**Background**

Security teams, fire services and site inspectors need a surveillance drone that watches from the air for a long time and can also carry a heavy load module. It is a multirotor with a stabilised camera, driven to the site in a case and made ready by one person.

**Goals**

- Fly for 1 hour on one battery without payload.
- Carry a 9 kg payload.
- Stay in the air without payload if one motor stops.
- Hover with rotors at 3,500 rpm or less, for low noise.
- Turn the camera at least 140° to either side, and tilt it from the horizon to straight down.
- Pack for its case, and change battery and payload, by hand and without tools.

**Constraints**

- 40 aircraft a year.
- 860 mm between opposite rotor axes, the class that the users' cases are made for; at most 1,550 mm over the blade tips.
- At most 9.3 kg ready to fly, without payload.
- Battery voltage 44.4 V, to suit the users' chargers.
- Payload modules bolt to four M4 threads on a 100 mm square, and plug into an 8-pole M12 socket to IEC 61076-2-101. They need 380 mm of free height above the ground.
- Each arm must bear a proof load of 200 N upward at the motor.
- Manoeuvres and landings at 2 g with full payload.
- Outdoor use from −15 to +50 °C, in moderate rain.
- All drives can be cut off without help from the autopilot.
- The maker is a small drone workshop. It has no budget for mould tools and cannot machine carbon sheet.

# The design

**What one hour and nine kilograms ask for**

I plan on 10.1 kg empty and 19.1 kg loaded. Eight 21-inch rotors in four pairs need about 0.6 kW of ideal power for 99 N of lift, the losses within each pair included. At 0.6 overall efficiency that is 1.0 kW. A 44.4 V, 27 Ah pack holds 1.2 kWh, so an hour uses 83% of it. Power grows with mass to the 1.5, so loaded hover takes about 2.6 kW.

**Eight rotors inside 860 mm**

Four single rotors would be simplest, but each must lift 4.8 kg and one stopped motor brings the aircraft down. Eight rotors in one plane on this circle stand 329 mm apart, so their blades shrink to about 12 inches. Their total disc is then 0.58 m², against 0.89 m² for four 21-inch discs, and that costs hover power. I stack the rotors in pairs, turning opposite ways. Neighbouring discs clear each other by 608 − 533 = 75 mm, and the tips span 1,393 mm.

Loaded, each rotor lifts 23.4 N. At a thrust coefficient of about 0.08 that takes √(23.4 / (0.08 × 1.225 × 0.533⁴)) = 54 turns a second, or about 3,300 rpm. Each shaft then takes 2,600 × 0.85 / 8 = 276 W, which is 0.81 N m. The bought outrunner gives 0.85 N m lasting and 1.6 N m peak. Thrust follows torque, so the ceiling is about twice the loaded weight. Propellers sit directly on the motors; a reducer would add mass, noise and wear.

**Two plates and a tube in each corner**

The 200 N proof load, 352 mm from the middle of the arm's seat, makes 70 N m. A single plate would take this in bending. Two plates 30 mm apart take it as push and pull: 70 N m / 31.5 mm = 2.2 kN each. Over four M4 screws in 1.5 mm sheet that is 92 MPa of bearing. Carbon sheet is out, so the plates are laser-cut 7075-T6. The lower one stays closed and cools the radio, regulators and master switch.

Each arm starts in a one-piece 6061 socket between the plates. Its 25 × 22 mm carbon stub sees 65 N m where it leaves the socket, or 106 MPa. The 22 × 20 mm outer tube sees 109 MPa where it leaves its sleeve.

**A fold that thrust tries to open**

The arms fold for the case, since taking them off would mean unplugging their cables each time. Folding down would hit legs and payload, and folding sideways would leave each rotor 307 mm from the centre, against 170 mm when it is folded up. The arms therefore fold upward, through 98°, just past centre. Thrust then works against the lock. At the joint face it makes 200 N × 222 mm = 44 N m, about 1.6 kN across a 27 mm deep face. A toggle latch would take that at one point. I use an M30 × 1.5 union nut, which draws two turned 7075 sleeves together almost all round and tightens by hand. An O-ring brakes it against shaking loose.

Pressed with 1.3 kN, two fibre washers at the pivot give about 2 × 1,300 N × 0.25 × 3.8 mm = 2.5 N m of friction against the arm's 1.8 N m, so a loose arm stays where it is put.

**Pods that shed heat and water**

Each pod has two milled 6061 motor plates, two ribbed flanks and a clamp round the tube. A speed controller is bonded to each flank, close to its motor, so the phase leads stay short. A white nylon lamp cover closes the end and drains the pod through a notch. One front pod also has a guard loop round its lamp.

**Landing clear of rotors, camera and payload**

Legs under the pods would stand in the lower rotors. I hang two A-frames from the lower plate, leaning out 22°, with the feet on 511 × 458 mm. At 2 g each frame takes 187 N. That bends the 18 × 16 mm strut with 70 N × 407 mm = 29 N m below its metal spigot, or 133 MPa. One thumb screw holds each frame, and a cross pin takes its twist.

The payload carrier is bent from 2 mm 6061-T6. Its four ears hook over loosened thumb screws, so it hangs by itself while they are tightened. At 2 g its floor bars see 44 N × 37 mm / 18.7 mm³ = 87 MPa, against 240 MPa yield.

**Keeping the picture still**

The three-axis gimbal is bought. Four silicone balls of 0.35 N/mm carry its 95 g, which gives √(1,400 / 0.095) / 2π = 19 Hz. The rotors shake at 58 Hz at 3,500 rpm, and at about 40 Hz in an empty hover.

**Battery on top, one half of the canopy off**

The pack lies on a routed phenolic tray, which is lighter than aluminium and does not conduct under the battery connectors. Only the front canopy comes off. The pack is unplugged and unstrapped, lifted 4° at the front and drawn out forward. The rear half stays on with its antennas, satellite receiver and buttons.

At 40 sets a year, canopy, nose, hoods and leg fittings are sintered in PA12. That needs no tool and allows undercut tabs. Bonded sockets are drilled to size afterwards.

**Power through a folding arm**

Two XT90 pairs share the 240 A of peak torque, which is just their peak rating of 120 A each. A master switch and a distribution board follow, with a 40 A fuse and a plug for every controller, which draws 30 A at its peak. With the master switch's trip alone, a short in one motor branch would stop all eight. Each arm carries two supply pairs and two signal leads. Folding draws 30 mm of cable; a coil in the outer tube holds more than 50 mm, and a shock cord pulls it back. A stop button on the canopy's rear wall and the radio's kill output each open the master switch directly.

**Building and servicing**

Each motor, plate, flank and controller is wired in the open, and two such drives close into a pod. Inner arms are screwed to the lower plate, then the upper plate goes on. Outer arms follow, and their looms are plugged in through a 78 mm hatch. Tray, gimbal, nose and canopy come next, and propellers last. An outer arm comes off the same way for repair.

**Check against the brief**

The model below does not yet have the stronger motors, with the parts that must match them, the collar sensors, or the rain protection for its boards and plugs. It is not released without them.

- One hour: 83% of the pack by estimate, and more with the heavier motors; to be flown. At −15 °C the pack gives less; its maker's figure for the cold must show whether it has to be warmed before take-off.
- 9 kg payload: 0.81 of 0.85 N m lasting, averaged over the eight motors. That is a thin margin, above all at +50 °C; to be tested. It takes stronger motors, still to be sized for the 2 g manoeuvre below, with controllers, fuses, battery connectors and branch plugs to match, which add mass.
- One motor out: the other rotor of that pod must lift 10.1 / 4 = 2.5 kg, little more than its 2.4 kg in a loaded hover. To be tested, and not promised with payload. A loaded aircraft could fall, so the stronger motors must also land it on seven.
- Rotor speed: about 3,300 rpm loaded by estimate, more for the lower rotors; to be tested. Thinner air at +50 °C adds 6%, which can take the lower ones past 3,500 rpm. Propellers of steeper pitch must then slow them, with the stronger motors sized to suit.
- Camera: met, ±160° against ±140°, and −90 to +25° against −90 to 0°. Looking sideways, it sees the front legs; the buyer is still to be asked whether they may stay in view.
- Handling without tools: met, if each load module keeps its own carrier. Nothing on the aircraft holds the parked blades; the case must.
- Size: met, 860 mm as asked, and 1,393 mm against 1,550 mm.
- Mass: missed. The parts add up to about 5.6 kg and the battery to 4.5 kg, 0.8 kg over 9.3 kg. A 3.7 kg pack would cure it, but the hour would take 0.88 of its 0.99 kWh, and stronger motors add mass. Will the buyer accept more than 9.3 kg?
- Voltage and payload interfaces: met, with a 44.4 V pack, four M4 nuts on a 100 mm square and an 8-pole M12 socket. Free height: met, 440 mm against 380 mm.
- 200 N on an arm: not shown yet. The plates' 92 MPa compares with about 500 MPa yield, but the tubes' 109 MPa needs their maker's bending strength. The sums also omit local bending of the plates and the preload of a hand-tightened collar, both to be worked out. A proof test of the first frame settles it.
- 2 g with full payload: missed in flight. A manoeuvre takes the peak torque of all eight motors and leaves nothing for control; the stronger motors must leave some, to be tested. The landing is to be drop-tested, once the strut's 133 MPa is compared with its tube's strength.
- Temperature and rain: to be tested. The spaces between the plates and under the battery tray are open at the rear and partly at the sides, so the boards and plugs in them first need a coating or a cover, which the model lacks.
- Cut-off: provided by two direct lines; to be tested. A short in one motor branch can still stop all eight if the master switch or the battery's protection board trips before the branch's fuse. Both are therefore bought with a delayed trip. The fuse must blow first, and must break the pack's full short-circuit current; to be tested with a short.

The lock collar has no second catch. The pilot checks that the edge of its land shows. If it is left loose, thrust folds the arm in flight. Each joint needs a sensor on its collar, so that the autopilot starts the rotors only with all four home, and calls for a landing if one works loose. Still to be worked out are a sealed switch that the collar presses in its last half turn, its seat on the joint, and a way for its lead past nose and arm socket.

design.py (build123d, millimetres) builds the pieces and their assembly, and ends with product, the parts list, where each made piece names the folder of its shop programs. Its other words: bodies: what moves as one, the first standing still; joins: how the copies of a body hold; joints: a tree, each at 0 in the pose drawn; stops: copies that meet at the end of a range; cables: drawn only; order: each copy with the way it comes from, and how far; show: about six seconds of the product at work; carries: the load of its use; yearly: how many are made in a year; spec: the ratings, loads, sizes and flows of such a product; drives: what moves each axis; tools: tool points with their payload; balances: it walks, flies, swims or balances. Part 1 of 3:

FILE: design.py
"""Coaxial eight-rotor surveillance multirotor, 860 mm. The nose points to -y."""
import functools
import math

from build123d import *


# ---------------------------------------------------------------- layout
ROTOR_R = 430
ARM_Z = 490
ARM_ANGLES = (225, 315, 135, 45)
ARM_NAMES = ("front left", "front right", "rear left", "rear right")
UPPER_HANDS = (1, -1, -1, 1)  # 1 turns anticlockwise seen from above; each lower rotor turns the other way
UPPER_ANGLES = (143.5, 45, 49, 139)
LOWER_ANGLES = (144.5, 41, 52, 138)
CORNERS = ((-1, -1), (1, -1), (-1, 1), (1, 1))
M25_CLEAR, M3_CLEAR, M4_CLEAR = 2.9, 3.4, 4.5  # ISO 273 medium
M4_CLOSE = 4.3  # ISO 273 fine
TAPPING_D, TAPPING_L, TAPPING_PILOT = 2.9, 13, 2.3  # screws that cut their thread in nylon
PITCH = {2.5: 0.45, 3: 0.5, 4: 0.7}
GLUE = 0.2  # play on the diameter of a bonded tube
LEAD_IN = 0.5

# ---------------------------------------------------------------- centre frame
PLATE_T, PLATE_GAP = 1.5, 30
LOWER_Z = ARM_Z - PLATE_GAP / 2 - PLATE_T
UPPER_Z = ARM_Z + PLATE_GAP / 2
FLOOR_Z, DECK_Z = LOWER_Z + PLATE_T, UPPER_Z + PLATE_T
LOWER_OUTLINE, UPPER_OUTLINE, PLATE_R = ((90, 103), (57, 150)), ((90, 103), (67, 136)), 6
WINDOW_R = 5
HATCH = (0, 0, 78, 78, 12)  # x, y, width, length, corner radius: a hand reaches the arms' plugs through it
UPPER_WINDOWS = ((0, -93, 80, 66), (0, 80, 56, 24), (0, 118, 70, 20))
SIDE_WINDOW = (72, 32, 20, 26)
SEAT_R, SEAT_W, SEAT_T, SEAT_WAIST, SEAT_BOLT, SEAT_TAP = (56, 100), 40, 8, 28, 16, 8  # the arm socket and its two flanges
SEAT_FROM, SEAT_TO = SEAT_R[0] - SEAT_T / 2, SEAT_R[1] + SEAT_T / 2
SPACER_D = 6
BRACE_D, BRACE_WEB, BRACE_PLAY = 9.5, 3, 0.3
HOOD_L, HOOD_OUT, HOOD_RIDGE, HOOD_EAVE, HOOD_HEM, HOOD_WALL, HOOD_HOLES = 104, 12, 28, 13, 8, 1.2, (3, 35, 9)
HOOD_VENT, HOOD_BOSS = (14, 4, 18, 18), (6, 34, 7)  # length, height, pitch, level; inward, along, diameter
BLOCK_W, BLOCK_L, BLOCK_H, BLOCK_PITCH, BLOCK_CHAMFER = 10, 16, 10, 10, 1.5
CRADLE_BLOCK_H, HANGER_H, HANGER_TAP = 13, 27, 7.5
LATCH_X, LATCH_Y = 86, 78
POST_H, POST_AF, END_POST = 15, 5.5, (46, 131)
POSTS = ((82, 0), (-82, 0), *((sx * END_POST[0], sy * END_POST[1]) for sx, sy in CORNERS))
TRAY_Z, TRAY_T = DECK_Z + POST_H, 2
TRAY_TOP = TRAY_Z + TRAY_T
TRAY_OUTLINE, TRAY_WINDOWS = ((88, 104), (48, 158)), ((0, 0, 92, 88), (0, 84, 92, 64), (0, -84, 92, 64))
PAD_T, PAD_W, PAD_L, PAD_X = 1, 16, 200, 56
BATTERY, BATTERY_R = (146, 246, 66), 6  # 2.36 litres for 1.2 kWh
BATTERY_Z = TRAY_TOP + PAD_T
BATTERY_TILT = 4  # its front is lifted so far, and it is drawn out forward from under the rear canopy
STRAP_W, STRAP_T, STRAP_Y, STRAP_SLOT = 20, 1.2, (-98, -14), (3, 21)
STOP_W, STOP_L, STOP_H, STOP_T, STOP_SLOT = 104, 13, 12, 3, 2
CRADLE_Z, CRADLE_T, CRADLE_BEND, CRADLE_HALF, CRADLE_EAR, CRADLE_R, CRADLE_PLAY = 440, 2, 8, 62, 28, 5, 0.25
HOOK_SEAT, HOOK_OVER = 1.5, 6  # an ear drops so far on to its screw, and ends so far above it
HOOK_Z = LOWER_Z - CRADLE_BLOCK_H + BLOCK_H / 2
CRADLE_WINDOWS = ((0, 0, 80, 76), (0, 62, 72, 26), (0, -62, 72, 26))
PAYLOAD_PITCH, PAYLOAD_NUT_D = 100, 5.4  # payload face: four M4 on a 100 square

# ---------------------------------------------------------------- electrics
PDB_OUTLINE, PDB_T, PDB_LIFT, PDB_HOLE = ((42, 26), (18, 50)), 2.5, 5, 3.2
PDB_HOLES = ((36, 0), (-36, 0), (0, -24), (0, 24))
PDB_Z = FLOOR_Z + PDB_LIFT
PDB_TOP = PDB_Z + PDB_T
PDB_ARM_R, PDB_ARM_SIDE, PDB_SIGNAL_R, PDB_FEEDS = 27, 6.5, 15, (8, 43)
INLET_X, INLET_Y, INLET_HOLE = (8.5, 14.3), -36, 4.4  # two 10 AWG leads a pole
XT30, XT30_POLE, XT30_HOLE, XT30_H, PLUG_H = (10.2, 5.2), 2.5, 1.8, 14, 6  # XT30 connector; heights of a mated XT30 and a mated signal plug
MR30, MR30_PITCH, PLUG_L, PLUG_NOSE = (12, 5.2), 3.5, 10, 6  # MR30 connector
FUSE, FUSE_R = (10.1, 3.1, 3.1), 38  # one for each controller, outward of its socket on the board
LAMP_BOARD, LAMP_BOARD_T, BOARD_PLAY, LAMP_PLUG_Z = (33, 24), 1.6, 0.2, -6
ESC, ESC_X, ESC_LUG, ESC_SIGNAL = (44, 9, 24), -4, (10, 6.5), (-18, -0.9)
SUPPLY_Z, PHASE_Z = -6.9, 4.6  # the controller's two sockets
AUTOPILOT, AUTOPILOT_Y, AUTOPILOT_PAD = (84, 44, 12), 80, 2
RADIO, RADIO_Y = (46, 50, 13), 97
REGULATOR, REGULATOR_Y, REGULATOR_X = (20, 34, 10), 108, (-57, -35, 45)  # two of 5 V, one of 12 V
MASTER, MASTER_Y, MASTER_LEAD_Z = (56, 40, 22), -90, 494
GNSS_D, GNSS_H = 50, 14
XT90, XT90_X, XT90_Y, XT90_POLE, XT90_SCREW = (21, 10.5), 22, -146, 5.5, 15.5  # two XT90 battery connectors side by side
XT90_XY = ((-XT90_X, XT90_Y), (XT90_X, XT90_Y))
XT90_SCREWS = [(x + s * XT90_SCREW, y) for x, y in XT90_XY for s in (-1, 1)]
PASS_Y, PASS_D, PASS_BORE = 146, 10, 7  # grommet for the canopy's leads
CANOPY_COIL = (19, 143, 8, 584, 7, 12)  # pitch across, y, radius, top, lead, quarter turns: slack to lay the rear canopy aside for service
BUTTON_X, BUTTON_Z, ARMING_D, STOP_BUTTON_D = 15, 595, 7, 16  # on the canopy's rear wall, above the rotors
SOCKET_AT, SOCKET_D = (0, 61), 12  # M12 payload socket, IEC 61076-2-101

# ---------------------------------------------------------------- arms; x runs outward along the arm
STUB_D, STUB_BORE, STUB_FROM = 25, 22, 54
FOLD_R = 178
TUBE_D, TUBE_BORE = 22, 20
KEY_D, KEY_FITTED, KEY_L, KEY_IN, KEY_PLAY = 2.5, 2.54, 4, 3, 0.06  # ISO 8752 pins clock each tube by a notch in its end
FOLD_PLUG, ROOT_BORE, ROOT_MOUTH, TIP_BORE, TIP_MOUTH, TIP_MOUTH_ARC, FOLD_FACE = 35, 19, 2.5, 16, 1, 200, 30
THREAD_D, THREAD_PITCH, THREAD_CORE, RELIEF, RELIEF_D = 30, 1.5, 28.5, 3, 27.6  # M30 x 1.5
THREAD_ROOM = 0.09  # comes off the root's thread and out of the collar's, for 6g and 6H after anodising
UNION_D, UNION_TO = 28, 40  # the flange that the collar draws on
PIN_X, PIN_Z = 8.5, 17.5
PIN_D, PIN_PLAY, PIN_HEAD, PIN_TAP = 5, 0.04, (9, 1.6), 10  # the pivot is a sleeve nut
FRICTION_D, FRICTION_T, DISH_D, DISH_T, DISH_H = 10, 0.5, 9, 1, 1.2  # fibre washers; DIN 6796 spring washer, 1.3 high when free
LUG_R, LUG_W, LUG_BLEND = 6.5, 18, 6.2
THREAD_FROM = PIN_X + LUG_R + RELIEF
TONGUE_W, TONGUE_LOW, TONGUE_HIGH, TONGUE_R, EYE_R, EYE_FRONT, EYE_CROWN = 11, 6.5, 12.9, 2.1, 6.2, 5.5, 7
TOE_X, TOE_R, FORK_FLOOR, SLOT_FROM, SLOT_FLOOR, SLOT_R = 11.5, 8, 12.2, 3.6, 6, 2.5
SLOT_W = TONGUE_W + 2 * FRICTION_T
FOLD_ANGLE = 98  # just past centre
TIP_FLOOR, LAND_TO, LAND_STEP, SLEEVE_END, RING_X, RING = 34, 49, 0.3, 72, 66, (1, 0.3)
COLLAR_D, COLLAR_FROM, COLLAR_TO, COLLAR_TAPER, COLLAR_END_D, COLLAR_PLAY = 34, 16, 48, 4, 30, 0.2
COLLAR_THREAD_TO = FOLD_FACE + 1
FLUTES, FLUTE_D, FLUTE_DEEP, FLUTE_FROM = 12, 10, 0.5, 21
SEAL_CORD, SEAL_X, SEAL_GROOVE_D, SEAL_GROOVE_W = 2, 44, 28.2, 2.6  # O-ring 25 x 2
COLLAR_TRAVEL = 15
HARNESS = ((330, 2.8), (270, 2.8), (30, 2.2))  # plus, minus and signal of one controller: angle in the loom, diameter
LOOM_R, LOOM_D, LOOM_FROM, LOOM_TO, SPREAD_R, CORD_D = 3, 9.5, 174, 250, 5.5, 2.5  # braided sleeve through the fold, and its shock cord
GROMMET_T, GROMMET_GRIP, GROMMET_IN, ROOT_GROMMET_X = 3, 0.8, 6, -1
COIL_R, COIL_PITCH, COIL_TURNS, COIL_LEAD = 7.5, 32, 3, 17  # 57 of slack; the fold takes 30

# ---------------------------------------------------------------- pods; the origin is on the rotor axis
POD_IN, POD_OUT, POD_W, POD_H = -32, 27, 34, 36
MOUNT_T, MOUNT_SINK, MOUNT_SINK_D = 5, 2.5, 6
MOUNT_Z = (POD_H - MOUNT_T) / 2
MOUNT_POCKET_D, MOUNT_POCKET, MOUNT_POCKET_X, MOUNT_POCKET_DEEP = 14, (6, 16), 21, 3.5  # blind, so that no rain runs into the pod
LEAD_X, LEAD_D, LEAD_SLOT, LEAD_GROMMET_T = -20, 2.2, (12, 6), 2  # the phase leads' way out of the motor's foot
MOUNT_TAP, FLANGE_TAP = 6, 7
POD_FLANGE_H, POD_FLANGE_T, POD_FLANGE_R, POD_FLANGE_BOLT, POD_BORE = 38, 4, 2, 12.5, 19
SLEEVE_D, SLEEVE_FROM = 27, -68
SLEEVE_BORE = TUBE_D + 0.05  # H7; the ground tube holds 0.05 each way, and goes home behind the slit at its largest
POD_KEY_X = -50
PINCH_W, PINCH_L, PINCH_LOW, PINCH_Z, KEEL_Z, PINCH_R, KEEL_BLEND = 12, 9, -20, -16, -13.7, 3.1, 5.2
SLIT_W, SLIT_R, SLIT_AT = 1.5, 20, (-58, -27)
SINK_BASE, SINK_T, RIBS, RIB_W, RIB_PITCH = 1.6, 4, 8, 3, 8
SINK_SCREWS = tuple(POD_IN + (RIB_W + RIB_PITCH) / 2 + k * RIB_PITCH for k in (1, 5))
LAMP_W, LAMP_BASE, LAMP_BULGE, LAMP_OUT, LAMP_WALL, LAMP_SCREW = 40, 5, 22, 19, 1.2, 14
LAMP_DRAIN = (1.2, (9, 11.5))
GUARD_W, GUARD_T, GUARD_OUT = 20, 4.5, 27
TUBE_FROM, TUBE_TO = FOLD_R + TIP_FLOOR, ROTOR_R + POD_IN - POD_FLANGE_T

# ---------------------------------------------------------------- motors and propellers; z from the motor's foot
MOTOR_H, BELL_D, RIM_D, MOTOR_BOLTS = 32, 63, 69, 25  # four M3 on a 25 circle
STATOR_D, STATOR_Z, STATOR_H, SLOTS, POLES, AIR_GAP = 56, 11, 8, 24, 28, 0.4
MAGNET_W, RING_T, BELL_WALL = 5.2, 1.4, 0.6  # the steel ring behind the magnets lies inside the bell's wall
BEARING, BEARING_Z, BEARING_RACE, TOWER_D = (6, 13, 5), (2.5, 18.5), 8.2, 18  # 686
PROP_R, HUB_D, HUB_T, PILOT_D, PROP_BOLTS = 266.7, 28, 6, 4, 18  # 21 x 6.3 inch; 4 pilot, four M3 on an 18 circle
# radius, chord, blade angle, thickness
BLADE = ((9, 19, 0, 5), (24, 22, 6, 5), (40, 31, 17, 4.8), (60, 45, 21, 4.4), (82, 52, 18.5, 4), (110, 50, 14.5, 3.6),
         (150, 43, 11, 3), (195, 35, 8.5, 2.5), (230, 28, 7, 2), (254, 21, 6.5, 1.6), (PROP_R, 11, 6, 1.1))
WASHER_D, WASHER_T = 25, 1.5
PROP_Z = POD_H / 2 + MOTOR_H

# ---------------------------------------------------------------- canopy and nose
HULL_OUTLINE, WALL, SKIRT_Z, SEAM_Y, SEAM_GAP, LIP, LIP_PLAY = ((90, 108), (47, 170)), 1.5, 540, 6, 0.6, 8, 0.5
# y, height of the crown, place and height of the crease, height of the side wall
ROOF = ((-176, 599, 64, 587, 563), (-108, 615, 60, 605, 577), (-50, 623, 56, 614, 589), (10, 627, 53, 619, 595),
        (70, 626, 54, 618, 594), (125, 621, 56, 613, 588), (176, 613, 58, 604, 580))
BOSS_D, BOSS_Y, BOSS_TOP, TAIL_W, TAIL_TOP, TAIL_END = 62, 122, 632, 62, 624, 166
PANEL, PANEL_Z, PANEL_DEEP = (74, 38), 567, 0.6
TAB_W, TAB_PLAY, TAB_SINK_D, TAB_SINK = 24, 0.2, 8.4, 0.8
PEG_AT, PEG_D, PEG_HOLE, PEG_FOOT_D = (40, 152), 4.2, 4.6, 7  # the rear canopy's feet
NOSE_Z, NOSE_RIM, GASKET_T, GASKET_SQUEEZE = 440, 7, 3, 1  # the foam is squeezed by a third
NOSE_TOP = SKIRT_Z - GASKET_T + GASKET_SQUEEZE
EYE, EYE_Z, CHIN_W = (76, 44), 475, 48
NOSE_SCREW = 20  # along the cheek from its rear edge
EAR_R, EAR_SIDE, EAR_T, EAR_H = (137, 151), 14, 4, 32
ANTENNA_AT, ANTENNA_OUT, ANTENNA_BACK, ANTENNA_L = (51, 132, 615), 15.5, 10, 132
SMA_D, SMA_PITCH, SMA_SEAT_D, SMA_SEAT_T = 6.35, 0.706, 13, 4  # SMA bulkhead, 1/4-36 UNS
ANTENNA_SLEEVE, ANTENNA_SLEEVE_D = (71, 101), 14

# ---------------------------------------------------------------- camera gimbal
GIMBAL_Y, CAMERA_Z, GIMBAL_TOP = -188, 412, 465
DAMPERS, DAMPER_D, DAMPER_NECK, DAMPER_RIM, DAMPER_WALL = (25, 12), 11, 5, 8, 1
GIMBAL_PLATE_T = 4
PAN_ARM_Z, PAN_MOTOR_Z, PAN_RELIEF_D = 22, 25, 22  # above the camera's centre: its corner and the tilt motor pass under the pan motor at full roll
SHELF_W, SHELF_FROM, SHELF_TO, SHELF_NECK, SHELF_BOLTS = 62, -124, -206, 40, ((14, -130), (-14, -130), (14, -144), (-14, -144))

# ---------------------------------------------------------------- landing gear; depths run down the strut from the lower plate
GEAR_X, GEAR_LEAN, LEG_SPREAD = 70, 22, 31
LEG_D, LEG_BORE, STRUT_D, STRUT_BORE, BAR_D, BAR_BORE = 14, 12, 18, 16, 8, 6
FOOT_R, FOOT_NECK, FOOT_NECK_D = 14.5, 24, 17
FOOT_DEPTH = (LOWER_Z - FOOT_R) / math.cos(math.radians(GEAR_LEAN))
APEX_DEPTH, BAR_DEPTH = 114, 342
LEG_L = (FOOT_DEPTH - APEX_DEPTH) / math.cos(math.radians(LEG_SPREAD))
TEE_AT = (BAR_DEPTH - APEX_DEPTH) / math.cos(math.radians(LEG_SPREAD))
BAR_L = round(2 * TEE_AT * math.sin(math.radians(LEG_SPREAD)) - 24)
FITTING_D, FITTING_UP, FITTING_DOWN, FITTING_LEG, LEG_FROM, FITTING_WEB = 24, 40, 56, 64, 33, 14
TEE_D, TEE_L, TEE_RISE, TEE_BRANCH_D, TEE_BRANCH = 20.5, 40, 4, 12.5, 30
TEE_WEB, TEE_SCREW_AT, TEE_BOSS_D, TEE_BOSS_OUT = 6, 19, 7, 8
CUP_DEEP, CUP_BAR = 18, 28
PRINT_GLUE = 0.3  # play on the diameter of a sintered socket, which is drilled to size
SOCKET_W, SOCKET_FROM, SOCKET_TO, SOCKET_FOOT, SOCKET_WAIST, SOCKET_SPAN = 24, 13, 42, 11, 18, (-25, 20)
SOCKET_BOLT_X, SOCKET_BOLT_Y, SOCKET_TAP, SOCKET_LOCK = (-20, 15), 7.5, 8, 30
SOCKET_DRILL = 14
CROSS_PIN_D, CROSS_PIN_HOLE, CROSS_PIN_AT, CROSS_SLOT_W, CROSS_SLOT_TO = 5, 4.98, 16, 5.06, 19  # ISO 2338 pin that keys the spigot
SPIGOT_PLAY, SPIGOT_PLUG, SPIGOT_BORE, SPIGOT_FILLET, SPIGOT_END = 0.06, 46, 6, 1, (12, 18)
STRUT_FROM, STRUT_TO = SOCKET_TO + SPIGOT_FILLET, BAR_DEPTH - 6


# ---------------------------------------------------------------- places
def sin(a):
    return math.sin(math.radians(a))


def cos(a):
    return math.cos(math.radians(a))


def octagon(quarter, inset=0.0):
    """The eight corners of an outline that is symmetric about both axes."""
    (a, b), (c, d) = quarter
    slope = math.atan2(a - c, d - b)
    b, c = b - inset * math.tan(slope / 2), c - inset * math.tan(math.pi / 4 - slope / 2)
    a, d = a - inset, d - inset
    return [(a, -b), (a, b), (c, d), (-c, d), (-a, b), (-a, -b), (-c, -d), (c, -d)]


def facing(at, way):
    """A place whose z points that way."""
    return Plane(origin=at, z_dir=way).location


def point(place, x=0, y=0, z=0):
    return [round(v, 3) for v in (place * Pos(x, y, z)).position]


def way(place, x=0, y=0, z=0):
    return [round(v, 5) for v in (place * Pos(x, y, z)).position - place.position]


FLIP = Rot(180, 0, 0)
ARMS = [Pos(0, 0, ARM_Z) * Rot(0, 0, a) for a in ARM_ANGLES]
FOLDS = [arm * Pos(FOLD_R, 0, 0) for arm in ARMS]
PODS = [arm * Pos(ROTOR_R, 0, 0) for arm in ARMS]
POD_HALVES = [pod * turn for pod in PODS for turn in (Location(), FLIP)]
MOTORS = [half * Pos(0, 0, POD_H / 2) for half in POD_HALVES]
HANDS = [hand * s for hand in UPPER_HANDS for s in (1, -1)]
HUBS = [Pos(*point(pod, z=s * (PROP_Z + HUB_T / 2))) * Rot(0, 0, a)
        for pod, *angles in zip(PODS, UPPER_ANGLES, LOWER_ANGLES) for s, a in zip((1, -1), angles)]
ROTORS = [hub * (FLIP if k % 2 else Location()) * Pos(0, 0, -MOTOR_H - HUB_T / 2) for k, hub in enumerate(HUBS)]
SIDES = [Rot(0, 0, a) * Pos(GEAR_X, 0, LOWER_Z) for a in (180, 0)]
GEARS = [side * Rot(0, -GEAR_LEAN, 0) for side in SIDES]
LEGS = [gear * Rot(0, 0, a) * Pos(0, 0, -APEX_DEPTH) * Rot(LEG_SPREAD, 0, 0) for gear in GEARS for a in (0, 180)]
CHEEK_ANGLE = math.degrees(math.atan2(HULL_OUTLINE[0][0] - HULL_OUTLINE[1][0], HULL_OUTLINE[1][1] - HULL_OUTLINE[0][1]))
CHEEKS = [Pos(s * HULL_OUTLINE[0][0], -HULL_OUTLINE[0][1], 0) * Rot(0, 0, 90 - s * (90 + CHEEK_ANGLE)) * Pos(-WALL, -s * NOSE_SCREW, 0) for s in (-1, 1)]
LATCHES = [Pos(sx * LATCH_X, sy * LATCH_Y, 0) * Rot(0, 0, 90 - 90 * sx) for sx, sy in CORNERS]
BLOCKS = [p * Pos(0, 0, TRAY_TOP) for p in LATCHES] + [p * Pos(0, 0, DECK_Z) for p in CHEEKS]
CRADLE_BLOCKS = [p * Pos(0, 0, LOWER_Z) * FLIP for p in LATCHES]
BLOCK_GRIPS = [TRAY_T] * 4 + [PLATE_T] * 8
HOODS = [Rot(0, 0, a) * Pos(LOWER_OUTLINE[0][0], 0, LOWER_Z) for a in (180, 0)]
HANGERS = [p * Pos(0, 0, LOWER_Z) * FLIP for p in CHEEKS]
ANTENNAS = [facing((s * ANTENNA_AT[0], *ANTENNA_AT[1:]), (s * sin(ANTENNA_OUT), sin(ANTENNA_BACK), 1)) for s in (-1, 1)]
CAMERA = Pos(0, GIMBAL_Y, CAMERA_Z)
DAMPER_XY = [(sx * DAMPERS[0], GIMBAL_Y + sy * DAMPERS[1]) for sx, sy in CORNERS]
SEAT_XY = [tuple(point(arm, r, s * SEAT_BOLT)[:2]) for arm in ARMS for r in SEAT_R for s in (-1, 1)]
HOOD_XY = [tuple(point(hood, -HOOD_BOSS[0], s * HOOD_BOSS[1])[:2]) for hood in HOODS for s in (-1, 1)]
PEG_XY = [(s * PEG_AT[0], PEG_AT[1]) for s in (-1, 1)]
BUTTONS = [facing((s * BUTTON_X, HULL_OUTLINE[1][1], BUTTON_Z), (0, 1, 0)) for s in (-1, 1)]
XT30_XY = [[tuple(point(arm, PDB_ARM_R, s * PDB_ARM_SIDE + pole * XT30_POLE)[:2]) for pole in (-1, 1)] for arm in ARMS for s in (1, -1)]  # minus and plus of each socket
SOCKET_XY = [tuple(point(side, x, s * SOCKET_BOLT_Y)[:2]) for side in SIDES for x in SOCKET_BOLT_X for s in (-1, 1)]
MOTOR_XY = [(MOTOR_BOLTS / 2 * cos(a), MOTOR_BOLTS / 2 * sin(a)) for a in range(0, 360, 90)]
PROP_XY = [(PROP_BOLTS / 2 * cos(a), PROP_BOLTS / 2 * sin(a)) for a in range(45, 360, 90)]
PAYLOAD_XY = [(sx * PAYLOAD_PITCH / 2, sy * PAYLOAD_PITCH / 2) for sx, sy in CORNERS]


def block_xy(places):
    return [tuple(point(p, -BLOCK_W / 2, s * BLOCK_PITCH / 2)[:2]) for p in places for s in (-1, 1)]


def four(x, y, *rest):
    return [(sx * x, sy * y, *rest) for sx, sy in CORNERS]


# Round holes (x, y, diameter) and windows (x, y, width, length, corner radius) of the flat plates
LOWER_CUTS = ([(*p, M4_CLOSE) for p in SEAT_XY] + [(*p, M3_CLEAR) for p in (*SOCKET_XY, *block_xy(LATCHES + CHEEKS), *PDB_HOLES, *SHELF_BOLTS, *HOOD_XY)]
              + [(*SOCKET_AT, SOCKET_D + 0.2)], [])
UPPER_CUTS = ([(*p, M4_CLOSE) for p in SEAT_XY] + [(*p, M3_CLEAR) for p in (*SOCKET_XY, *block_xy(CHEEKS), *POSTS)],
              [HATCH] + [(*w, WINDOW_R) for w in (*UPPER_WINDOWS, *four(*SIDE_WINDOW))])
TRAY_CUTS = ([(*p, M3_CLEAR) for p in (*POSTS, *block_xy(LATCHES), *XT90_SCREWS)] + [(*p, PEG_HOLE) for p in PEG_XY] + [(0, PASS_Y, PASS_D)],
             [(*w, WINDOW_R) for w in TRAY_WINDOWS] + [(s * (BATTERY[0] + STRAP_T) / 2, y, *STRAP_SLOT, 1.4) for s in (-1, 1) for y in STRAP_Y]
             + [(*p, XT90[0] + 0.6, XT90[1] + 0.6, 1.5) for p in XT90_XY])
SHELF_CUTS = ([(*p, M3_CLEAR) for p in SHELF_BOLTS] + [(*p, DAMPER_NECK) for p in DAMPER_XY], [(0, GIMBAL_Y + 6, 26, 30, WINDOW_R)])
SHELF_OUTLINE = [(s * x, y) for s in (1, -1) for x, y in ((SHELF_W / 2, SHELF_TO), (SHELF_W / 2, -166), (SHELF_NECK / 2, -150), (SHELF_NECK / 2, SHELF_FROM))[::s]]
# Tapped holes: mouth, direction, thread, depth
MOUNT_TAPS = ([((POD_IN, s * POD_FLANGE_BOLT, MOUNT_Z), (1, 0, 0), 2.5, FLANGE_TAP) for s in (-1, 1)]
              + [((POD_OUT, s * LAMP_SCREW, MOUNT_Z), (-1, 0, 0), 2.5, MOUNT_TAP) for s in (-1, 1)]
              + [((x, s * POD_W / 2, MOUNT_Z), (0, -s, 0), 2.5, MOUNT_TAP) for x in SINK_SCREWS for s in (-1, 1)])
SEAT_TAPS = [((r, s * SEAT_BOLT, side * PLATE_GAP / 2), (0, 0, -side), 4, SEAT_TAP) for side in (1, -1) for r in SEAT_R for s in (-1, 1)]
SOCKET_TAPS = [((x, s * SOCKET_BOLT_Y, 0), (0, 0, -1), 3, SOCKET_TAP) for x in SOCKET_BOLT_X for s in (-1, 1)]
# Holes for the clocking pins: mouth, direction, diameter, depth
SEAT_KEY = ((STUB_FROM + KEY_IN, 0, -PLATE_GAP / 2), (0, 0, 1), KEY_D, KEY_L)
ROOT_KEY = ((-KEY_IN, 0, -STUB_D / 2), (0, 0, 1), KEY_D, KEY_L)
TIP_KEY = ((TIP_FLOOR + KEY_IN, 0, -UNION_D / 2), (0, 0, 1), KEY_D, KEY_L)
POD_KEY = ((POD_KEY_X, -SLEEVE_D / 2, 0), (0, 1, 0), KEY_D, KEY_L)


# ---------------------------------------------------------------- features that many pieces share
LOW = (Align.CENTER, Align.CENTER, Align.MIN)


def rod(at, along, d, length, mode=Mode.ADD):
    with Locations(facing(at, along)):
        Cylinder(d / 2, length, align=LOW, mode=mode)


def bore(at, along, d, length):
    rod(at, along, d, length, Mode.SUBTRACT)


def seat(at, along, d, length):
    """A bore with a lead-in at its mouth."""
    bore(at, along, d, length)
    with Locations(facing(at, along)):
        Cone(d / 2 + LEAD_IN, d / 2, LEAD_IN, align=LOW, mode=Mode.SUBTRACT)


def tapped(at, along, d, depth):
    """A blind thread, with its tap hole three pitches deeper."""
    bore(at, along, d, depth)
    bore(at, along, d - PITCH[d], depth + 3 * PITCH[d])


def slab(x, y, z, mode=Mode.ADD):
    """A box between two values on each axis."""
    with Locations((sum(x) / 2, sum(y) / 2, sum(z) / 2)):
        Box(abs(x[1] - x[0]), abs(y[1] - y[0]), abs(z[1] - z[0]), mode=mode)


def turned(profile, axis=Axis.Z):
    """A body of revolution from its half section: (radius, height) about z, or (length, radius) about x."""
    with BuildPart() as piece:
        with BuildSketch(Plane.XZ):
            Polygon(*profile, align=None)
        revolve(axis=axis)
    return piece.part


def plate(outline, radius, cuts, thickness=PLATE_T):
    holes, windows = cuts
    with BuildPart() as piece:
        with BuildSketch() as flat:
            Polygon(*outline, align=None)
            fillet(flat.vertices(), radius)
            for x, y, d in holes:
                with Locations((x, y)):
                    Circle(d / 2, mode=Mode.SUBTRACT)
            for x, y, w, length, r in windows:
                with Locations((x, y)):
                    RectangleRounded(w, length, r, mode=Mode.SUBTRACT)
        extrude(amount=thickness)
    return piece.part


def tube(d, inside, length):
    with BuildPart() as piece:
        Cylinder(d / 2, length, align=LOW)
        Cylinder(inside / 2, length, align=LOW, mode=Mode.SUBTRACT)
    return piece.part


def case(size, radius=2.0):
    """The housing of a bought unit, standing on z = 0."""
    with BuildPart() as piece:
        with BuildSketch():
            RectangleRounded(size[0], size[1], radius)
        extrude(amount=size[2])
    return piece.part


# ---------------------------------------------------------------- centre frame
def make_lower_plate():
    """It closes the belly, and is the heat sink of radio, regulators and master switch."""
    return plate(octagon(LOWER_OUTLINE), PLATE_R, LOWER_CUTS)


def make_upper_plate():
    return plate(octagon(UPPER_OUTLINE), PLATE_R, UPPER_CUTS)


def make_battery_tray():
    return plate(octagon(TRAY_OUTLINE), PLATE_R, TRAY_CUTS, TRAY_T)


def make_gimbal_shelf():
    return plate(SHELF_OUTLINE, WINDOW_R, SHELF_CUTS)


def make_arm_socket():
    """The stub is bonded into it against a shoulder. Screwed to both plates, it is the web that turns the arm's moment into their tension and compression."""
    with BuildPart() as piece:
        rod((SEAT_FROM, 0, 0), (1, 0, 0), SEAT_WAIST, SEAT_TO - SEAT_FROM)
        with Locations(*[(r, 0, 0) for r in SEAT_R]):
            Box(SEAT_T, SEAT_W, PLATE_GAP)
        seat((SEAT_TO, 0, 0), (-1, 0, 0), STUB_D + GLUE, SEAT_TO - STUB_FROM)
        bore((SEAT_FROM, 0, 0), (1, 0, 0), STUB_BORE, SEAT_T)
        bore(*SEAT_KEY)
        for hole in SEAT_TAPS:
            tapped(*hole)
    return piece.part


def make_side_hood():
    """Closes the gap between the plates; its sloping roof keeps the rain off a row of vents. x = 0 is the plates' edge."""
    wall, high, (length, height, pitch, level), (inward, along, boss) = HOOD_WALL, PLATE_GAP + 2 * PLATE_T, HOOD_VENT, HOOD_BOSS
    with BuildPart() as piece:
        with BuildSketch(Plane.XZ):
            Polygon((0, 0), (wall, 0), (HOOD_OUT, HOOD_HEM), (HOOD_OUT, HOOD_EAVE), (wall, HOOD_RIDGE), (wall, high), (0, high), align=None)
        extrude(amount=HOOD_L / 2, both=True)
        with BuildSketch(Plane.XZ):
            Polygon((wall, 0), (HOOD_OUT - wall, 0), (HOOD_OUT - wall, HOOD_EAVE - wall / 2), (wall, HOOD_RIDGE - 2 * wall), align=None)
        extrude(amount=HOOD_L / 2 - wall, both=True, mode=Mode.SUBTRACT)
        with BuildSketch(Plane.YZ):
            with Locations((0, level)):
                with GridLocations(pitch, 0, 3, 1):
                    SlotOverall(length, height)
        extrude(amount=wall, mode=Mode.SUBTRACT)
        for k in (-1, 0, 1):
            bore((HOOD_HOLES[2], k * HOOD_HOLES[1], HOOD_HEM), (0, 0, 1), HOOD_HOLES[0], high)
        with BuildSketch(Plane.XY.offset(PLATE_T)):
            with Locations((-inward, along), (-inward, -along)):
                Circle(boss / 2)
                Rectangle(inward, boss, align=(Align.MIN, Align.CENTER))
                Circle(TAPPING_PILOT / 2, mode=Mode.SUBTRACT)
        extrude(amount=TAPPING_L)
    return piece.part


def make_gear_brace():
    """Ties the four spacers over a gear socket together, so that a landing loads the plates in their plane."""
    x0, x1 = SOCKET_BOLT_X
    with BuildPart() as piece:
        with BuildSketch(Plane.XY.offset(BRACE_PLAY)):
            with Locations(((x0 + x1) / 2, 0)):
                Rectangle(BRACE_WEB, 2 * SOCKET_BOLT_Y)
                with GridLocations(0, 2 * SOCKET_BOLT_Y, 1, 2):
                    Rectangle(x1 - x0, BRACE_WEB)
                with GridLocations(x1 - x0, 2 * SOCKET_BOLT_Y, 2, 2):
                    Circle(BRACE_D / 2)
        extrude(amount=PLATE_GAP - 2 * BRACE_PLAY)
        for x in SOCKET_BOLT_X:
            for s in (-1, 1):
                seat((x, s * SOCKET_BOLT_Y, PLATE_GAP - BRACE_PLAY), (0, 0, -1), SPACER_D + PRINT_GLUE, PLATE_GAP)
    return piece.part


def block(height):
    """Stands on a plate at z = 0; its face x = 0 takes an M4 screw."""
    with BuildPart() as piece:
        slab((-BLOCK_W, 0), (-BLOCK_L / 2, BLOCK_L / 2), (0, height))
        chamfer(piece.edges().group_by(Axis.Z)[-1].sort_by(Axis.X)[-1], BLOCK_CHAMFER)
        bore((0, 0, height - BLOCK_H / 2), (-1, 0, 0), 4, BLOCK_W)
        for s in (-1, 1):
            if height > BLOCK_H:
                tapped((-BLOCK_W / 2, s * BLOCK_PITCH / 2, 0), (0, 0, 1), 3, HANGER_TAP)
            else:
                bore((-BLOCK_W / 2, s * BLOCK_PITCH / 2, 0), (0, 0, 1), 3, height)
    return piece.part


def make_latch_block():
    return block(BLOCK_H)


def make_cradle_block():
    return block(CRADLE_BLOCK_H)


def make_nose_hanger():
    return block(HANGER_H)


def make_battery_stop():
    """An angle that the pack's end bears on, held by the two tray screws at that end; the slots set it to the pack's length."""
    face = BATTERY[1] / 2 + LEAD_IN - END_POST[1]
    with BuildPart() as piece:
        slab((-STOP_W / 2, STOP_W / 2), (face, face + STOP_L), (0, STOP_T))
        slab((-STOP_W / 2, STOP_W / 2), (face, face + STOP_T), (0, STOP_H))
        chamfer(piece.edges().group_by(Axis.Z)[-1].sort_by(Axis.Y)[0], 1.5)
        with BuildSketch(*[Plane.YZ.offset(x) for x in (-STOP_W / 3, STOP_W / 3)]):
            Polygon((face + 1, 1), (face + STOP_L, 1), (face + STOP_L, STOP_T), (face + STOP_T, STOP_H - 2), (face + 1, STOP_H - 2), align=None)
        extrude(amount=1, both=True)
        with BuildSketch():
            with GridLocations(2 * END_POST[0], 0, 2, 1):
                SlotCenterToCenter(STOP_SLOT, M3_CLEAR, rotation=90)
        extrude(amount=STOP_T, mode=Mode.SUBTRACT)
    return piece.part


def make_grip_pad():
    return case((PAD_W, PAD_L, PAD_T), 3)


def make_autopilot_isolator():
    return case((*AUTOPILOT[:2], AUTOPILOT_PAD), 3)


def hook_slot():
    """Open toward the nose, with a seat above its closed end. The origin is the screw; x runs aft, y up."""
    with BuildSketch() as slot:
        with Locations((-CRADLE_EAR / 4, -HOOK_SEAT)):
            SlotCenterToCenter(CRADLE_EAR / 2, M4_CLEAR)
        with Locations((0, -HOOK_SEAT / 2)):
            SlotCenterToCenter(HOOK_SEAT, M4_CLEAR, rotation=90)
        with Locations((-CRADLE_EAR / 2, -HOOK_SEAT)):
            RegularPolygon(M4_CLEAR / 2 + 1, 4)
    return slot.sketch


def make_payload_cradle():
    """The load module's carrier. Its four ears hook over the loosened thumb screws, so it hangs by itself while they are tightened."""
    hook, inside, slot = HOOK_Z - CRADLE_Z, LATCH_X + CRADLE_PLAY, hook_slot()
    root, rise, y0, y1 = inside - CRADLE_BEND, CRADLE_BEND + CRADLE_T, LATCH_Y - CRADLE_EAR / 2, LATCH_Y + CRADLE_EAR / 2
    with BuildPart() as piece:
        with BuildSketch() as flat:
            Rectangle(2 * CRADLE_HALF, 2 * y1)
            with Locations((0, LATCH_Y), (0, -LATCH_Y)):
                Rectangle(2 * root, CRADLE_EAR)
            fillet([v for v in flat.vertices() if abs(abs(v.X) - CRADLE_HALF) < 0.1 and abs(abs(v.Y) - y0) < 0.1], CRADLE_R)
            for x, y, w, length in CRADLE_WINDOWS:
                with Locations((x, y)):
                    RectangleRounded(w, length, CRADLE_R, mode=Mode.SUBTRACT)
            with Locations(*PAYLOAD_XY):
                Circle(PAYLOAD_NUT_D / 2, mode=Mode.SUBTRACT)
        extrude(amount=CRADLE_T)
        with BuildSketch(Plane.XZ.offset(-LATCH_Y), Plane.XZ.offset(LATCH_Y)):
            with Locations((root, rise)):
                Circle(rise)
                Circle(CRADLE_BEND, mode=Mode.SUBTRACT)
                Rectangle(2 * rise, 2 * rise, align=(Align.MIN, Align.MAX), mode=Mode.INTERSECT)
            with Locations((inside, rise)):
                Rectangle(CRADLE_T, hook + HOOK_OVER - rise, align=(Align.MIN, Align.MIN))
            mirror(about=Plane.YZ)
        extrude(amount=CRADLE_EAR / 2, both=True)
        fillet(piece.edges().filter_by(Axis.X).group_by(Axis.Z)[-1], CRADLE_R / 2)
        with BuildSketch(Plane.YZ):
            with Locations((LATCH_Y, hook), (-LATCH_Y, hook)):
                add(slot)
        extrude(amount=inside + CRADLE_T, both=True, mode=Mode.SUBTRACT)
    return piece.part


# ---------------------------------------------------------------- folding joint; x = 0 is the end of the stub
def keyhole(d, width, reach, blend):
    """A round section with a lug of that width, which reaches up or down; a cutter's radius blends them."""
    with BuildSketch() as section:
        Circle(d / 2)
        with Locations((0, reach / 2)):
            Rectangle(width, abs(reach))
        fillet(section.vertices().filter_by(lambda v: abs(abs(v.X) - width / 2) < 0.01 and abs(v.Y) < d / 2), blend)
    return section.sketch


def make_fold_root():
    """Bonded into the stub. The fork on top carries the pivot; the collar screws on to its end. The loom rises through the slot when the arm folds, and a flat takes the thread off the slot's edges."""
    plug, inner, c, neck = (STUB_BORE - GLUE) / 2, ROOT_BORE / 2, LEAD_IN, PIN_X + LUG_R
    body = turned([(-FOLD_PLUG, inner), (FOLD_FACE - ROOT_MOUTH, inner), (FOLD_FACE, inner + ROOT_MOUTH), (FOLD_FACE, THREAD_D / 2 - 1), (FOLD_FACE - 1, THREAD_D / 2),
                   (THREAD_FROM, THREAD_D / 2), (THREAD_FROM, RELIEF_D / 2), (neck, RELIEF_D / 2), (neck, STUB_D / 2), (0, STUB_D / 2), (0, plug), (-FOLD_PLUG + c, plug),
                   (-FOLD_PLUG, plug - c)], Axis.X)
    section = keyhole(STUB_D, LUG_W, PIN_Z, LUG_BLEND)
    with BuildPart() as piece:
        add(body)
        with BuildSketch(Plane.YZ.offset(PIN_X)):
            add(section)
            Circle(inner, mode=Mode.SUBTRACT)
        extrude(amount=LUG_R, both=True)
        rod((PIN_X, -LUG_W / 2, PIN_Z), (0, 1, 0), 2 * LUG_R, LUG_W)
        slab((0, FOLD_FACE), (-SLOT_W / 2, SLOT_W / 2), (FORK_FLOOR, PIN_Z + LUG_R), Mode.SUBTRACT)
        with BuildSketch(Plane.XY.offset(SLOT_FLOOR)):
            with Locations((SLOT_FROM, 0)):
                RectangleRounded(FOLD_FACE, SLOT_W, SLOT_R, align=(Align.MIN, Align.CENTER))
        extrude(amount=FORK_FLOOR - SLOT_FLOOR, mode=Mode.SUBTRACT)
        slab((THREAD_FROM, FOLD_FACE), (-LUG_W / 2, LUG_W / 2), (TONGUE_HIGH, PIN_Z), Mode.SUBTRACT)
        bore((PIN_X, -LUG_W, PIN_Z), (0, 1, 0), PIN_D, 2 * LUG_W)
        bore(*ROOT_KEY)
    return piece.part


def tongue_outline():
    """The tongue from the side. Its heel lands on the fork's floor when the arm is folded; the loom then lies over its knuckle and toe."""
    def on_eye(angle):
        return PIN_X + EYE_R * cos(angle), PIN_Z + EYE_R * sin(angle)

    drop, toe, front, top = PIN_Z - FORK_FLOOR, Vector(TOE_X - PIN_X, TONGUE_LOW - PIN_Z), PIN_X + EYE_FRONT, PIN_Z + EYE_CROWN
    heel = (drop + EYE_CROWN * cos(FOLD_ANGLE)) / sin(FOLD_ANGLE)
    back = on_eye(270 - FOLD_ANGLE + math.degrees(math.acos(drop / EYE_R)))
    ramp = on_eye(math.degrees(math.atan2(toe.Y, toe.X) - math.acos(EYE_R / toe.length)))
    with BuildSketch() as side:
        with BuildLine():
            Polyline(ramp, (TOE_X, TONGUE_LOW), (FOLD_FACE, TONGUE_LOW), (FOLD_FACE, TONGUE_HIGH), (front, TONGUE_HIGH), (front, top), (PIN_X - heel, top), back)
            RadiusArc(back, ramp, -EYE_R)
        make_face()
        for corner, radius in (((TOE_X, TONGUE_LOW), TOE_R), ((front, TONGUE_HIGH), TONGUE_R), ((front, top), EYE_FRONT)):
            fillet(side.vertices().filter_by(lambda v: math.dist((v.X, v.Y), corner) < 0.01), radius)
    return side.sketch


def make_fold_tip():
    """Takes the outer tube, and carries the collar behind its flange. The bore runs on under the tongue as a groove that guides the loom.
    The collar's O-ring rides up on to the raised land in its last turns, and the land's edge shows when the collar is home."""
    fit, inner, c, land, sleeve = (TUBE_D + GLUE) / 2, TIP_BORE / 2, LEAD_IN, STUB_D / 2, STUB_D / 2 - LAND_STEP
    body = turned([(FOLD_FACE, 0), (TIP_FLOOR, 0), (TIP_FLOOR, fit), (SLEEVE_END - 0.3, fit), (SLEEVE_END, fit + 0.3), (SLEEVE_END, sleeve - 0.3), (SLEEVE_END - 0.3, sleeve),
                   (RING_X + RING[0], sleeve), (RING_X + RING[0], sleeve - RING[1]), (RING_X, sleeve - RING[1]), (RING_X, sleeve),
                   (LAND_TO + 2 * c, sleeve), (LAND_TO, land), (UNION_TO, land), (UNION_TO, UNION_D / 2), (FOLD_FACE, UNION_D / 2)], Axis.X)
    tongue = tongue_outline()
    with BuildPart() as piece:
        add(body)
        slab((FOLD_FACE, UNION_TO), (-UNION_D / 2, UNION_D / 2), (TONGUE_HIGH, UNION_D), Mode.SUBTRACT)
        with BuildSketch(Plane.XZ):
            add(tongue)
            with Locations((PIN_X, PIN_Z)):
                Circle(PIN_D / 2, mode=Mode.SUBTRACT)
        extrude(amount=TONGUE_W / 2, both=True)
        with BuildSketch(Plane.XZ.rotated((-TIP_MOUTH_ARC / 2, 0, 0))):
            Polygon((FOLD_FACE, TIP_MOUTH - inner), (FOLD_FACE, -inner - TIP_MOUTH), (FOLD_FACE + 2 * TIP_MOUTH, TIP_MOUTH - inner), align=None)
        revolve(axis=Axis.X, revolution_arc=TIP_MOUTH_ARC, mode=Mode.SUBTRACT)
        for a in (-TIP_MOUTH_ARC / 2, TIP_MOUTH_ARC / 2):
            with Locations(facing((FOLD_FACE, (inner - TIP_MOUTH) * sin(a), (TIP_MOUTH - inner) * cos(a)), (1, 0, 0))):
                Cone(1.99 * TIP_MOUTH, 0, 1.99 * TIP_MOUTH, align=LOW, mode=Mode.SUBTRACT)
        bore((0, 0, 0), (1, 0, 0), TIP_BORE, TIP_FLOOR)
        bore(*TIP_KEY)
    return piece.part


def make_lock_collar():
    """A union nut: screwed on to the root, it draws the tip's face against the root's and carries the flight load. The O-ring in its lip brakes it against shaking loose."""
    lip, outer, c, relief, run_out = (STUB_D + COLLAR_PLAY) / 2, COLLAR_D / 2, 0.3, THREAD_D / 2 + 0.2, COLLAR_THREAD_TO + RELIEF
    g0, g1 = SEAL_X - SEAL_GROOVE_W / 2, SEAL_X + SEAL_GROOVE_W / 2
    body = turned([(COLLAR_FROM, THREAD_D / 2 + c), (COLLAR_FROM + c, THREAD_D / 2), (COLLAR_THREAD_TO, THREAD_D / 2), (COLLAR_THREAD_TO, relief), (run_out, relief),
                   (run_out, THREAD_CORE / 2), (UNION_TO, THREAD_CORE / 2), (UNION_TO, lip + c), (UNION_TO + c, lip), (g0, lip), (g0, SEAL_GROOVE_D / 2), (g1, SEAL_GROOVE_D / 2),
                   (g1, lip), (COLLAR_TO, lip), (COLLAR_TO, COLLAR_END_D / 2), (COLLAR_TO - COLLAR_TAPER, outer), (COLLAR_FROM + c, outer), (COLLAR_FROM, outer - c)], Axis.X)
    with BuildPart() as piece:
        add(body)
        with BuildSketch(Plane.YZ.offset(FLUTE_FROM)):
            with PolarLocations(outer - FLUTE_DEEP + FLUTE_D / 2, FLUTES):
                Circle(FLUTE_D / 2)
        extrude(amount=COLLAR_TO, mode=Mode.SUBTRACT)
    return piece.part


def make_fold_pivot():
    """A sleeve nut; its head lies on z = 0. Its screw and spring washer draw the fork on to the fibre washers with 1.3 kN, for 2.5 N m against the arm's 1.8."""
    r, (head, high), end = (PIN_D - PIN_PLAY) / 2, PIN_HEAD, LEAD_IN - LUG_W
    body = turned([(0, high), (head / 2 - 0.6, high), (head / 2, high - 0.6), (head / 2, 0), (r, 0), (r, end + 0.2), (r - 0.2, end), (2, end), (2, end + PIN_TAP), (0, end + PIN_TAP)])
    with BuildPart() as piece:
        add(body)
        with BuildSketch(Plane.XY.offset(high)):
            RegularPolygon(2.5 / 2, 6, major_radius=False)
        extrude(amount=-2.5, mode=Mode.SUBTRACT)
    return piece.part


def make_spring_washer():
    inner, outer = M4_CLOSE / 2, DISH_D / 2
    return turned([(outer, 0), (outer, DISH_T), (inner + LEAD_IN, DISH_H), (inner, DISH_H), (inner, DISH_H - DISH_T), (outer - LEAD_IN, 0)])


def make_clocking_pin():
    """Its slit is left out."""
    r, c = KEY_FITTED / 2, 0.3
    return turned([(r - 0.5, 0), (r - c / 2, 0), (r, c), (r, KEY_L - c), (r - c / 2, KEY_L), (r - 0.5, KEY_L)])


def make_root_grommet():
    """Pressed into the fold root, it anchors the loom in the middle of the bore."""
    return tube(ROOT_BORE + GROMMET_GRIP, LOOM_D, GROMMET_T)


def make_tube_grommet():
    """Pressed into the tube's end, it grips each lead and the shock cord, and keeps them off the carbon edge."""
    with BuildPart() as piece:
        with BuildSketch():
            Circle((TUBE_BORE + GROMMET_GRIP) / 2)
            Circle(CORD_D / 2, mode=Mode.SUBTRACT)
            for angle, d in HARNESS:
                with PolarLocations(SPREAD_R, 2, angle):
                    Circle(d / 2, mode=Mode.SUBTRACT)
        extrude(amount=GROMMET_T)
    return piece.part


def make_collar_seal():
    with BuildPart() as piece:
        Torus((STUB_D + SEAL_CORD) / 2, SEAL_CORD / 2)
    return piece.part

# ---------------------------------------------------------------- pod
def flange_outline():
    with BuildSketch() as flange:
        RectangleRounded(POD_W, POD_FLANGE_H, POD_FLANGE_R)
    return flange.sketch


def make_pod_clamp():
    """A slit sleeve that pinches the arm's end, with the flange for both motor plates. A pin through its wall and the tube's sets the rotor axis upright and keeps the pod on."""
    back, flange, section = POD_IN - POD_FLANGE_T, flange_outline(), keyhole(SLEEVE_D, PINCH_W, PINCH_LOW, KEEL_BLEND)
    with BuildPart() as piece:
        with BuildSketch(Plane.YZ.offset(SLEEVE_FROM)):
            add(section)
        extrude(amount=back - SLEEVE_FROM)
        with BuildSketch(Plane.XZ):
            with Locations((SLEEVE_FROM + PINCH_L, KEEL_Z)):
                RectangleRounded(back - SLEEVE_FROM - PINCH_L, 20, PINCH_R, align=(Align.MIN, Align.MAX))
        extrude(amount=PINCH_W, both=True, mode=Mode.SUBTRACT)
        with BuildSketch(Plane.YZ.offset(back)):
            add(flange)
            with Locations(*four(POD_FLANGE_BOLT, MOUNT_Z)):
                Circle(M25_CLEAR / 2, mode=Mode.SUBTRACT)
        extrude(amount=POD_FLANGE_T)
        seat((SLEEVE_FROM, 0, 0), (1, 0, 0), SLEEVE_BORE, back - SLEEVE_FROM)
        bore((SLEEVE_FROM, 0, 0), (1, 0, 0), POD_BORE, POD_IN - SLEEVE_FROM)
        with BuildSketch(Plane.XZ):
            with Locations((SLIT_AT[0] - 20, SLIT_AT[1])):
                SlotCenterToCenter(40, 2 * SLIT_R)
        extrude(amount=SLIT_W / 2, both=True, mode=Mode.SUBTRACT)
        bore((SLEEVE_FROM + PINCH_L / 2, 0, PINCH_Z), (0, -1, 0), M3_CLEAR, PINCH_W)
        bore((SLEEVE_FROM + PINCH_L / 2, 0, PINCH_Z), (0, 1, 0), 3, PINCH_W)
        bore((SLEEVE_FROM + PINCH_L / 2, -PINCH_W / 2, PINCH_Z), (0, -1, 0), MOUNT_SINK_D, PINCH_W)
        bore(*POD_KEY)
    return piece.part


def make_motor_plate():
    low = POD_H / 2 - MOUNT_T
    with BuildPart() as piece:
        with BuildSketch(Plane.XY.offset(low)):
            with Locations(((POD_IN + POD_OUT) / 2, 0)):
                Rectangle(POD_OUT - POD_IN, POD_W)
            with Locations(*MOTOR_XY):
                Circle(M3_CLEAR / 2, mode=Mode.SUBTRACT)
            with Locations((LEAD_X, 0)):
                SlotOverall(*LEAD_SLOT, rotation=90, mode=Mode.SUBTRACT)
        extrude(amount=MOUNT_T)
        with BuildSketch(Plane.XY.offset(low)):
            Circle(MOUNT_POCKET_D / 2)
            with Locations((MOUNT_POCKET_X, 0)):
                SlotOverall(MOUNT_POCKET[1], MOUNT_POCKET[0], rotation=90)
        extrude(amount=MOUNT_POCKET_DEEP, mode=Mode.SUBTRACT)
        for x, y in MOTOR_XY:
            bore((x, y, low), (0, 0, 1), MOUNT_SINK_D, MOUNT_SINK)
        for hole in MOUNT_TAPS:
            tapped(*hole)
    return piece.part


def make_lead_grommet():
    """Stops the motor plate's slot round the three phase leads."""
    with BuildPart() as piece:
        with BuildSketch():
            SlotOverall(LEAD_SLOT[0] + GROMMET_GRIP, LEAD_SLOT[1] + GROMMET_GRIP, rotation=90)
            SlotOverall(3 * LEAD_D, LEAD_D, rotation=90, mode=Mode.SUBTRACT)
        extrude(amount=LEAD_GROMMET_T)
    return piece.part


def make_speed_controller():
    """It lies against the flank. The lug on its inner face has the supply and phase sockets, which open toward the arm; the small block is the signal socket."""
    face, end = POD_W / 2 - ESC[1], ESC_X + ESC[0] / 2
    with BuildPart() as piece:
        with BuildSketch(Plane.XY.offset(-ESC[2] / 2)):
            with Locations((ESC_X, face + ESC[1] / 2)):
                RectangleRounded(ESC[0], ESC[1], 1)
            with Locations((end, face - ESC_LUG[1])):
                Rectangle(ESC_LUG[0], ESC_LUG[1] + 1, align=(Align.MAX, Align.MIN))
        extrude(amount=ESC[2])
        with Locations((ESC_SIGNAL[0], face, ESC_SIGNAL[1])):
            Box(5.8, 3, 4)
        for (w, h), z in ((XT30, SUPPLY_Z), (MR30, PHASE_Z)):
            with Locations((end - ESC_LUG[0], face - ESC_LUG[1] / 2, z)):
                Box(PLUG_NOSE, h - 1.6, w - 1.6, align=(Align.MIN, Align.CENTER, Align.CENTER), mode=Mode.SUBTRACT)
    return piece.part


def plug(size):
    """Its nose points along x; the chamfers that key it are left out."""
    w, h = size
    with BuildPart() as piece:
        with BuildSketch(Plane.YZ):
            RectangleRounded(h, w, 1)
        extrude(amount=-PLUG_L)
        Box(PLUG_NOSE, h - 1.6, w - 1.6, align=(Align.MIN, Align.CENTER, Align.CENTER))
    return piece.part


def make_heat_sink():
    """The pod's ribbed flank; a speed controller is bonded to its back."""
    with BuildPart() as piece:
        slab((POD_IN, POD_OUT), (POD_W / 2, POD_W / 2 + SINK_BASE), (-POD_H / 2, POD_H / 2))
        with Locations(((POD_IN + POD_OUT) / 2, (POD_W + SINK_T) / 2, 0)):
            with GridLocations(RIB_PITCH, 0, RIBS, 1):
                Box(RIB_W, SINK_T, POD_H)
        for x in SINK_SCREWS:
            for z in (-MOUNT_Z, MOUNT_Z):
                bore((x, POD_W / 2, z), (0, 1, 0), M25_CLEAR, SINK_T)
    return piece.part


def make_lamp_cover():
    """White diffuser and the pod's lid; the lamp board is bedded on its ledge, and a notch at the bottom drains the pod. x = 0 is the pod's end."""
    with BuildPart() as piece:
        with BuildSketch(Plane.YZ):
            RectangleRounded(LAMP_W, POD_H, 1.5)
        extrude(amount=LAMP_BASE)
        with BuildSketch(Plane.XY.offset(-POD_H / 2)):
            with Locations((1, 0)):
                RectangleRounded(2 * (LAMP_OUT - 1), LAMP_BULGE, 8)
                Rectangle(LAMP_OUT, LAMP_BULGE, align=(Align.MIN, Align.CENTER), mode=Mode.INTERSECT)
        extrude(amount=POD_H)
        with BuildSketch():
            RectangleRounded(2 * (LAMP_OUT - LAMP_WALL), LAMP_BULGE - 2 * LAMP_WALL - 1, 7)
        extrude(amount=LAMP_BOARD[1] / 2 + 1.5, both=True, mode=Mode.SUBTRACT)
        with BuildSketch(Plane.YZ):
            Rectangle(LAMP_BOARD[0] + 0.6, LAMP_BOARD[1] + 0.6)
        extrude(amount=LAMP_BOARD_T + BOARD_PLAY, mode=Mode.SUBTRACT)
        with BuildSketch(Plane.YZ):
            Rectangle(LAMP_BOARD[0] - 3, LAMP_BOARD[1] - 3)
        extrude(amount=LAMP_BASE - LAMP_WALL, mode=Mode.SUBTRACT)
        slab((0, LAMP_DRAIN[0]), LAMP_DRAIN[1], (-POD_H / 2, 0), Mode.SUBTRACT)
        for y, z in four(LAMP_SCREW, MOUNT_Z):
            bore((0, y, z), (1, 0, 0), M25_CLEAR, LAMP_BASE)
    return piece.part


def make_lamp_guard():
    """The grey loop round the front right lamp."""
    with BuildPart() as piece:
        with BuildSketch(Plane.XZ) as side:
            Rectangle(GUARD_OUT, POD_H + 2 * GUARD_T, align=(Align.MIN, Align.CENTER))
            fillet(side.vertices().group_by(Axis.X)[-1], 2)
            Rectangle(GUARD_OUT - GUARD_T - 1.5, POD_H + PRINT_GLUE, align=(Align.MIN, Align.CENTER), mode=Mode.SUBTRACT)
        extrude(amount=GUARD_W / 2, both=True)
    return piece.part


def make_lamp_board():
    return case((*LAMP_BOARD, LAMP_BOARD_T), 0.8)


def make_distribution_board():
    holes = [(s * x, INLET_Y, INLET_HOLE) for s in (-1, 1) for x in INLET_X] + [(*p, XT30_HOLE) for socket in XT30_XY for p in socket]
    return plate(octagon(PDB_OUTLINE), 2, ([(*p, PDB_HOLE) for p in PDB_HOLES] + holes, []), PDB_T)


# ---------------------------------------------------------------- outrunner motor, bought
def make_motor_base():
    top = BEARING_Z[1] + BEARING[2]
    body = turned([(BEARING[1] / 2, 0), (22, 0), (22, 3), (29, 5.5), (30.5, 5.5), (30.5, 7), (TOWER_D / 2 + 1.5, 7), (TOWER_D / 2 + 1.5, STATOR_Z), (TOWER_D / 2, STATOR_Z),
                   (TOWER_D / 2, top), (BEARING[1] / 2, top), (BEARING[1] / 2, BEARING_Z[1]), (5.5, BEARING_Z[1]), (5.5, BEARING_Z[0] + BEARING[2]),
                   (BEARING[1] / 2, BEARING_Z[0] + BEARING[2])])
    with BuildPart() as piece:
        add(body)
        for x, y in MOTOR_XY:
            bore((x, y, 0), (0, 0, 1), 3, 6.5)
        with PolarLocations(25.5, 8, 22.5):
            Cylinder(2.5, 8, align=LOW, mode=Mode.SUBTRACT)
        with BuildSketch():
            with Locations((LEAD_X, 0)):
                SlotOverall(3 * LEAD_D + 0.6, LEAD_D + 0.6, rotation=90)
        extrude(amount=STATOR_Z, mode=Mode.SUBTRACT)
    return piece.part


def stator_teeth():
    with BuildSketch() as teeth:
        with PolarLocations(22, SLOTS):
            Rectangle(10.4, 2)
    return teeth.sketch


def make_motor_stator():
    teeth = stator_teeth()
    with BuildPart() as piece:
        with BuildSketch(Plane.XY.offset(STATOR_Z)):
            Circle(STATOR_D / 2)
            Circle(STATOR_D / 2 - 1, mode=Mode.SUBTRACT)
            with PolarLocations(STATOR_D / 2, SLOTS, 180 / SLOTS):
                Rectangle(4, 1.8, mode=Mode.SUBTRACT)
            add(teeth)
            Circle(17.5)
            Circle(TOWER_D / 2, mode=Mode.SUBTRACT)
            with PolarLocations(13.2, 6):
                Circle(2.6, mode=Mode.SUBTRACT)
        extrude(amount=STATOR_H)
    return piece.part


def make_motor_winding():
    teeth = stator_teeth()
    with BuildPart() as piece:
        with BuildSketch(Plane.XY.offset(STATOR_Z - 2)):
            with PolarLocations(22.4, SLOTS):
                Rectangle(8, 4.4)
        extrude(amount=STATOR_H + 4)
        with BuildSketch(Plane.XY.offset(STATOR_Z - 3)):
            Circle(21)
            Circle(19, mode=Mode.SUBTRACT)
        extrude(amount=1.5)
        with BuildSketch(Plane.XY.offset(STATOR_Z)):
            add(teeth)
        extrude(amount=STATOR_H, mode=Mode.SUBTRACT)
    return piece.part
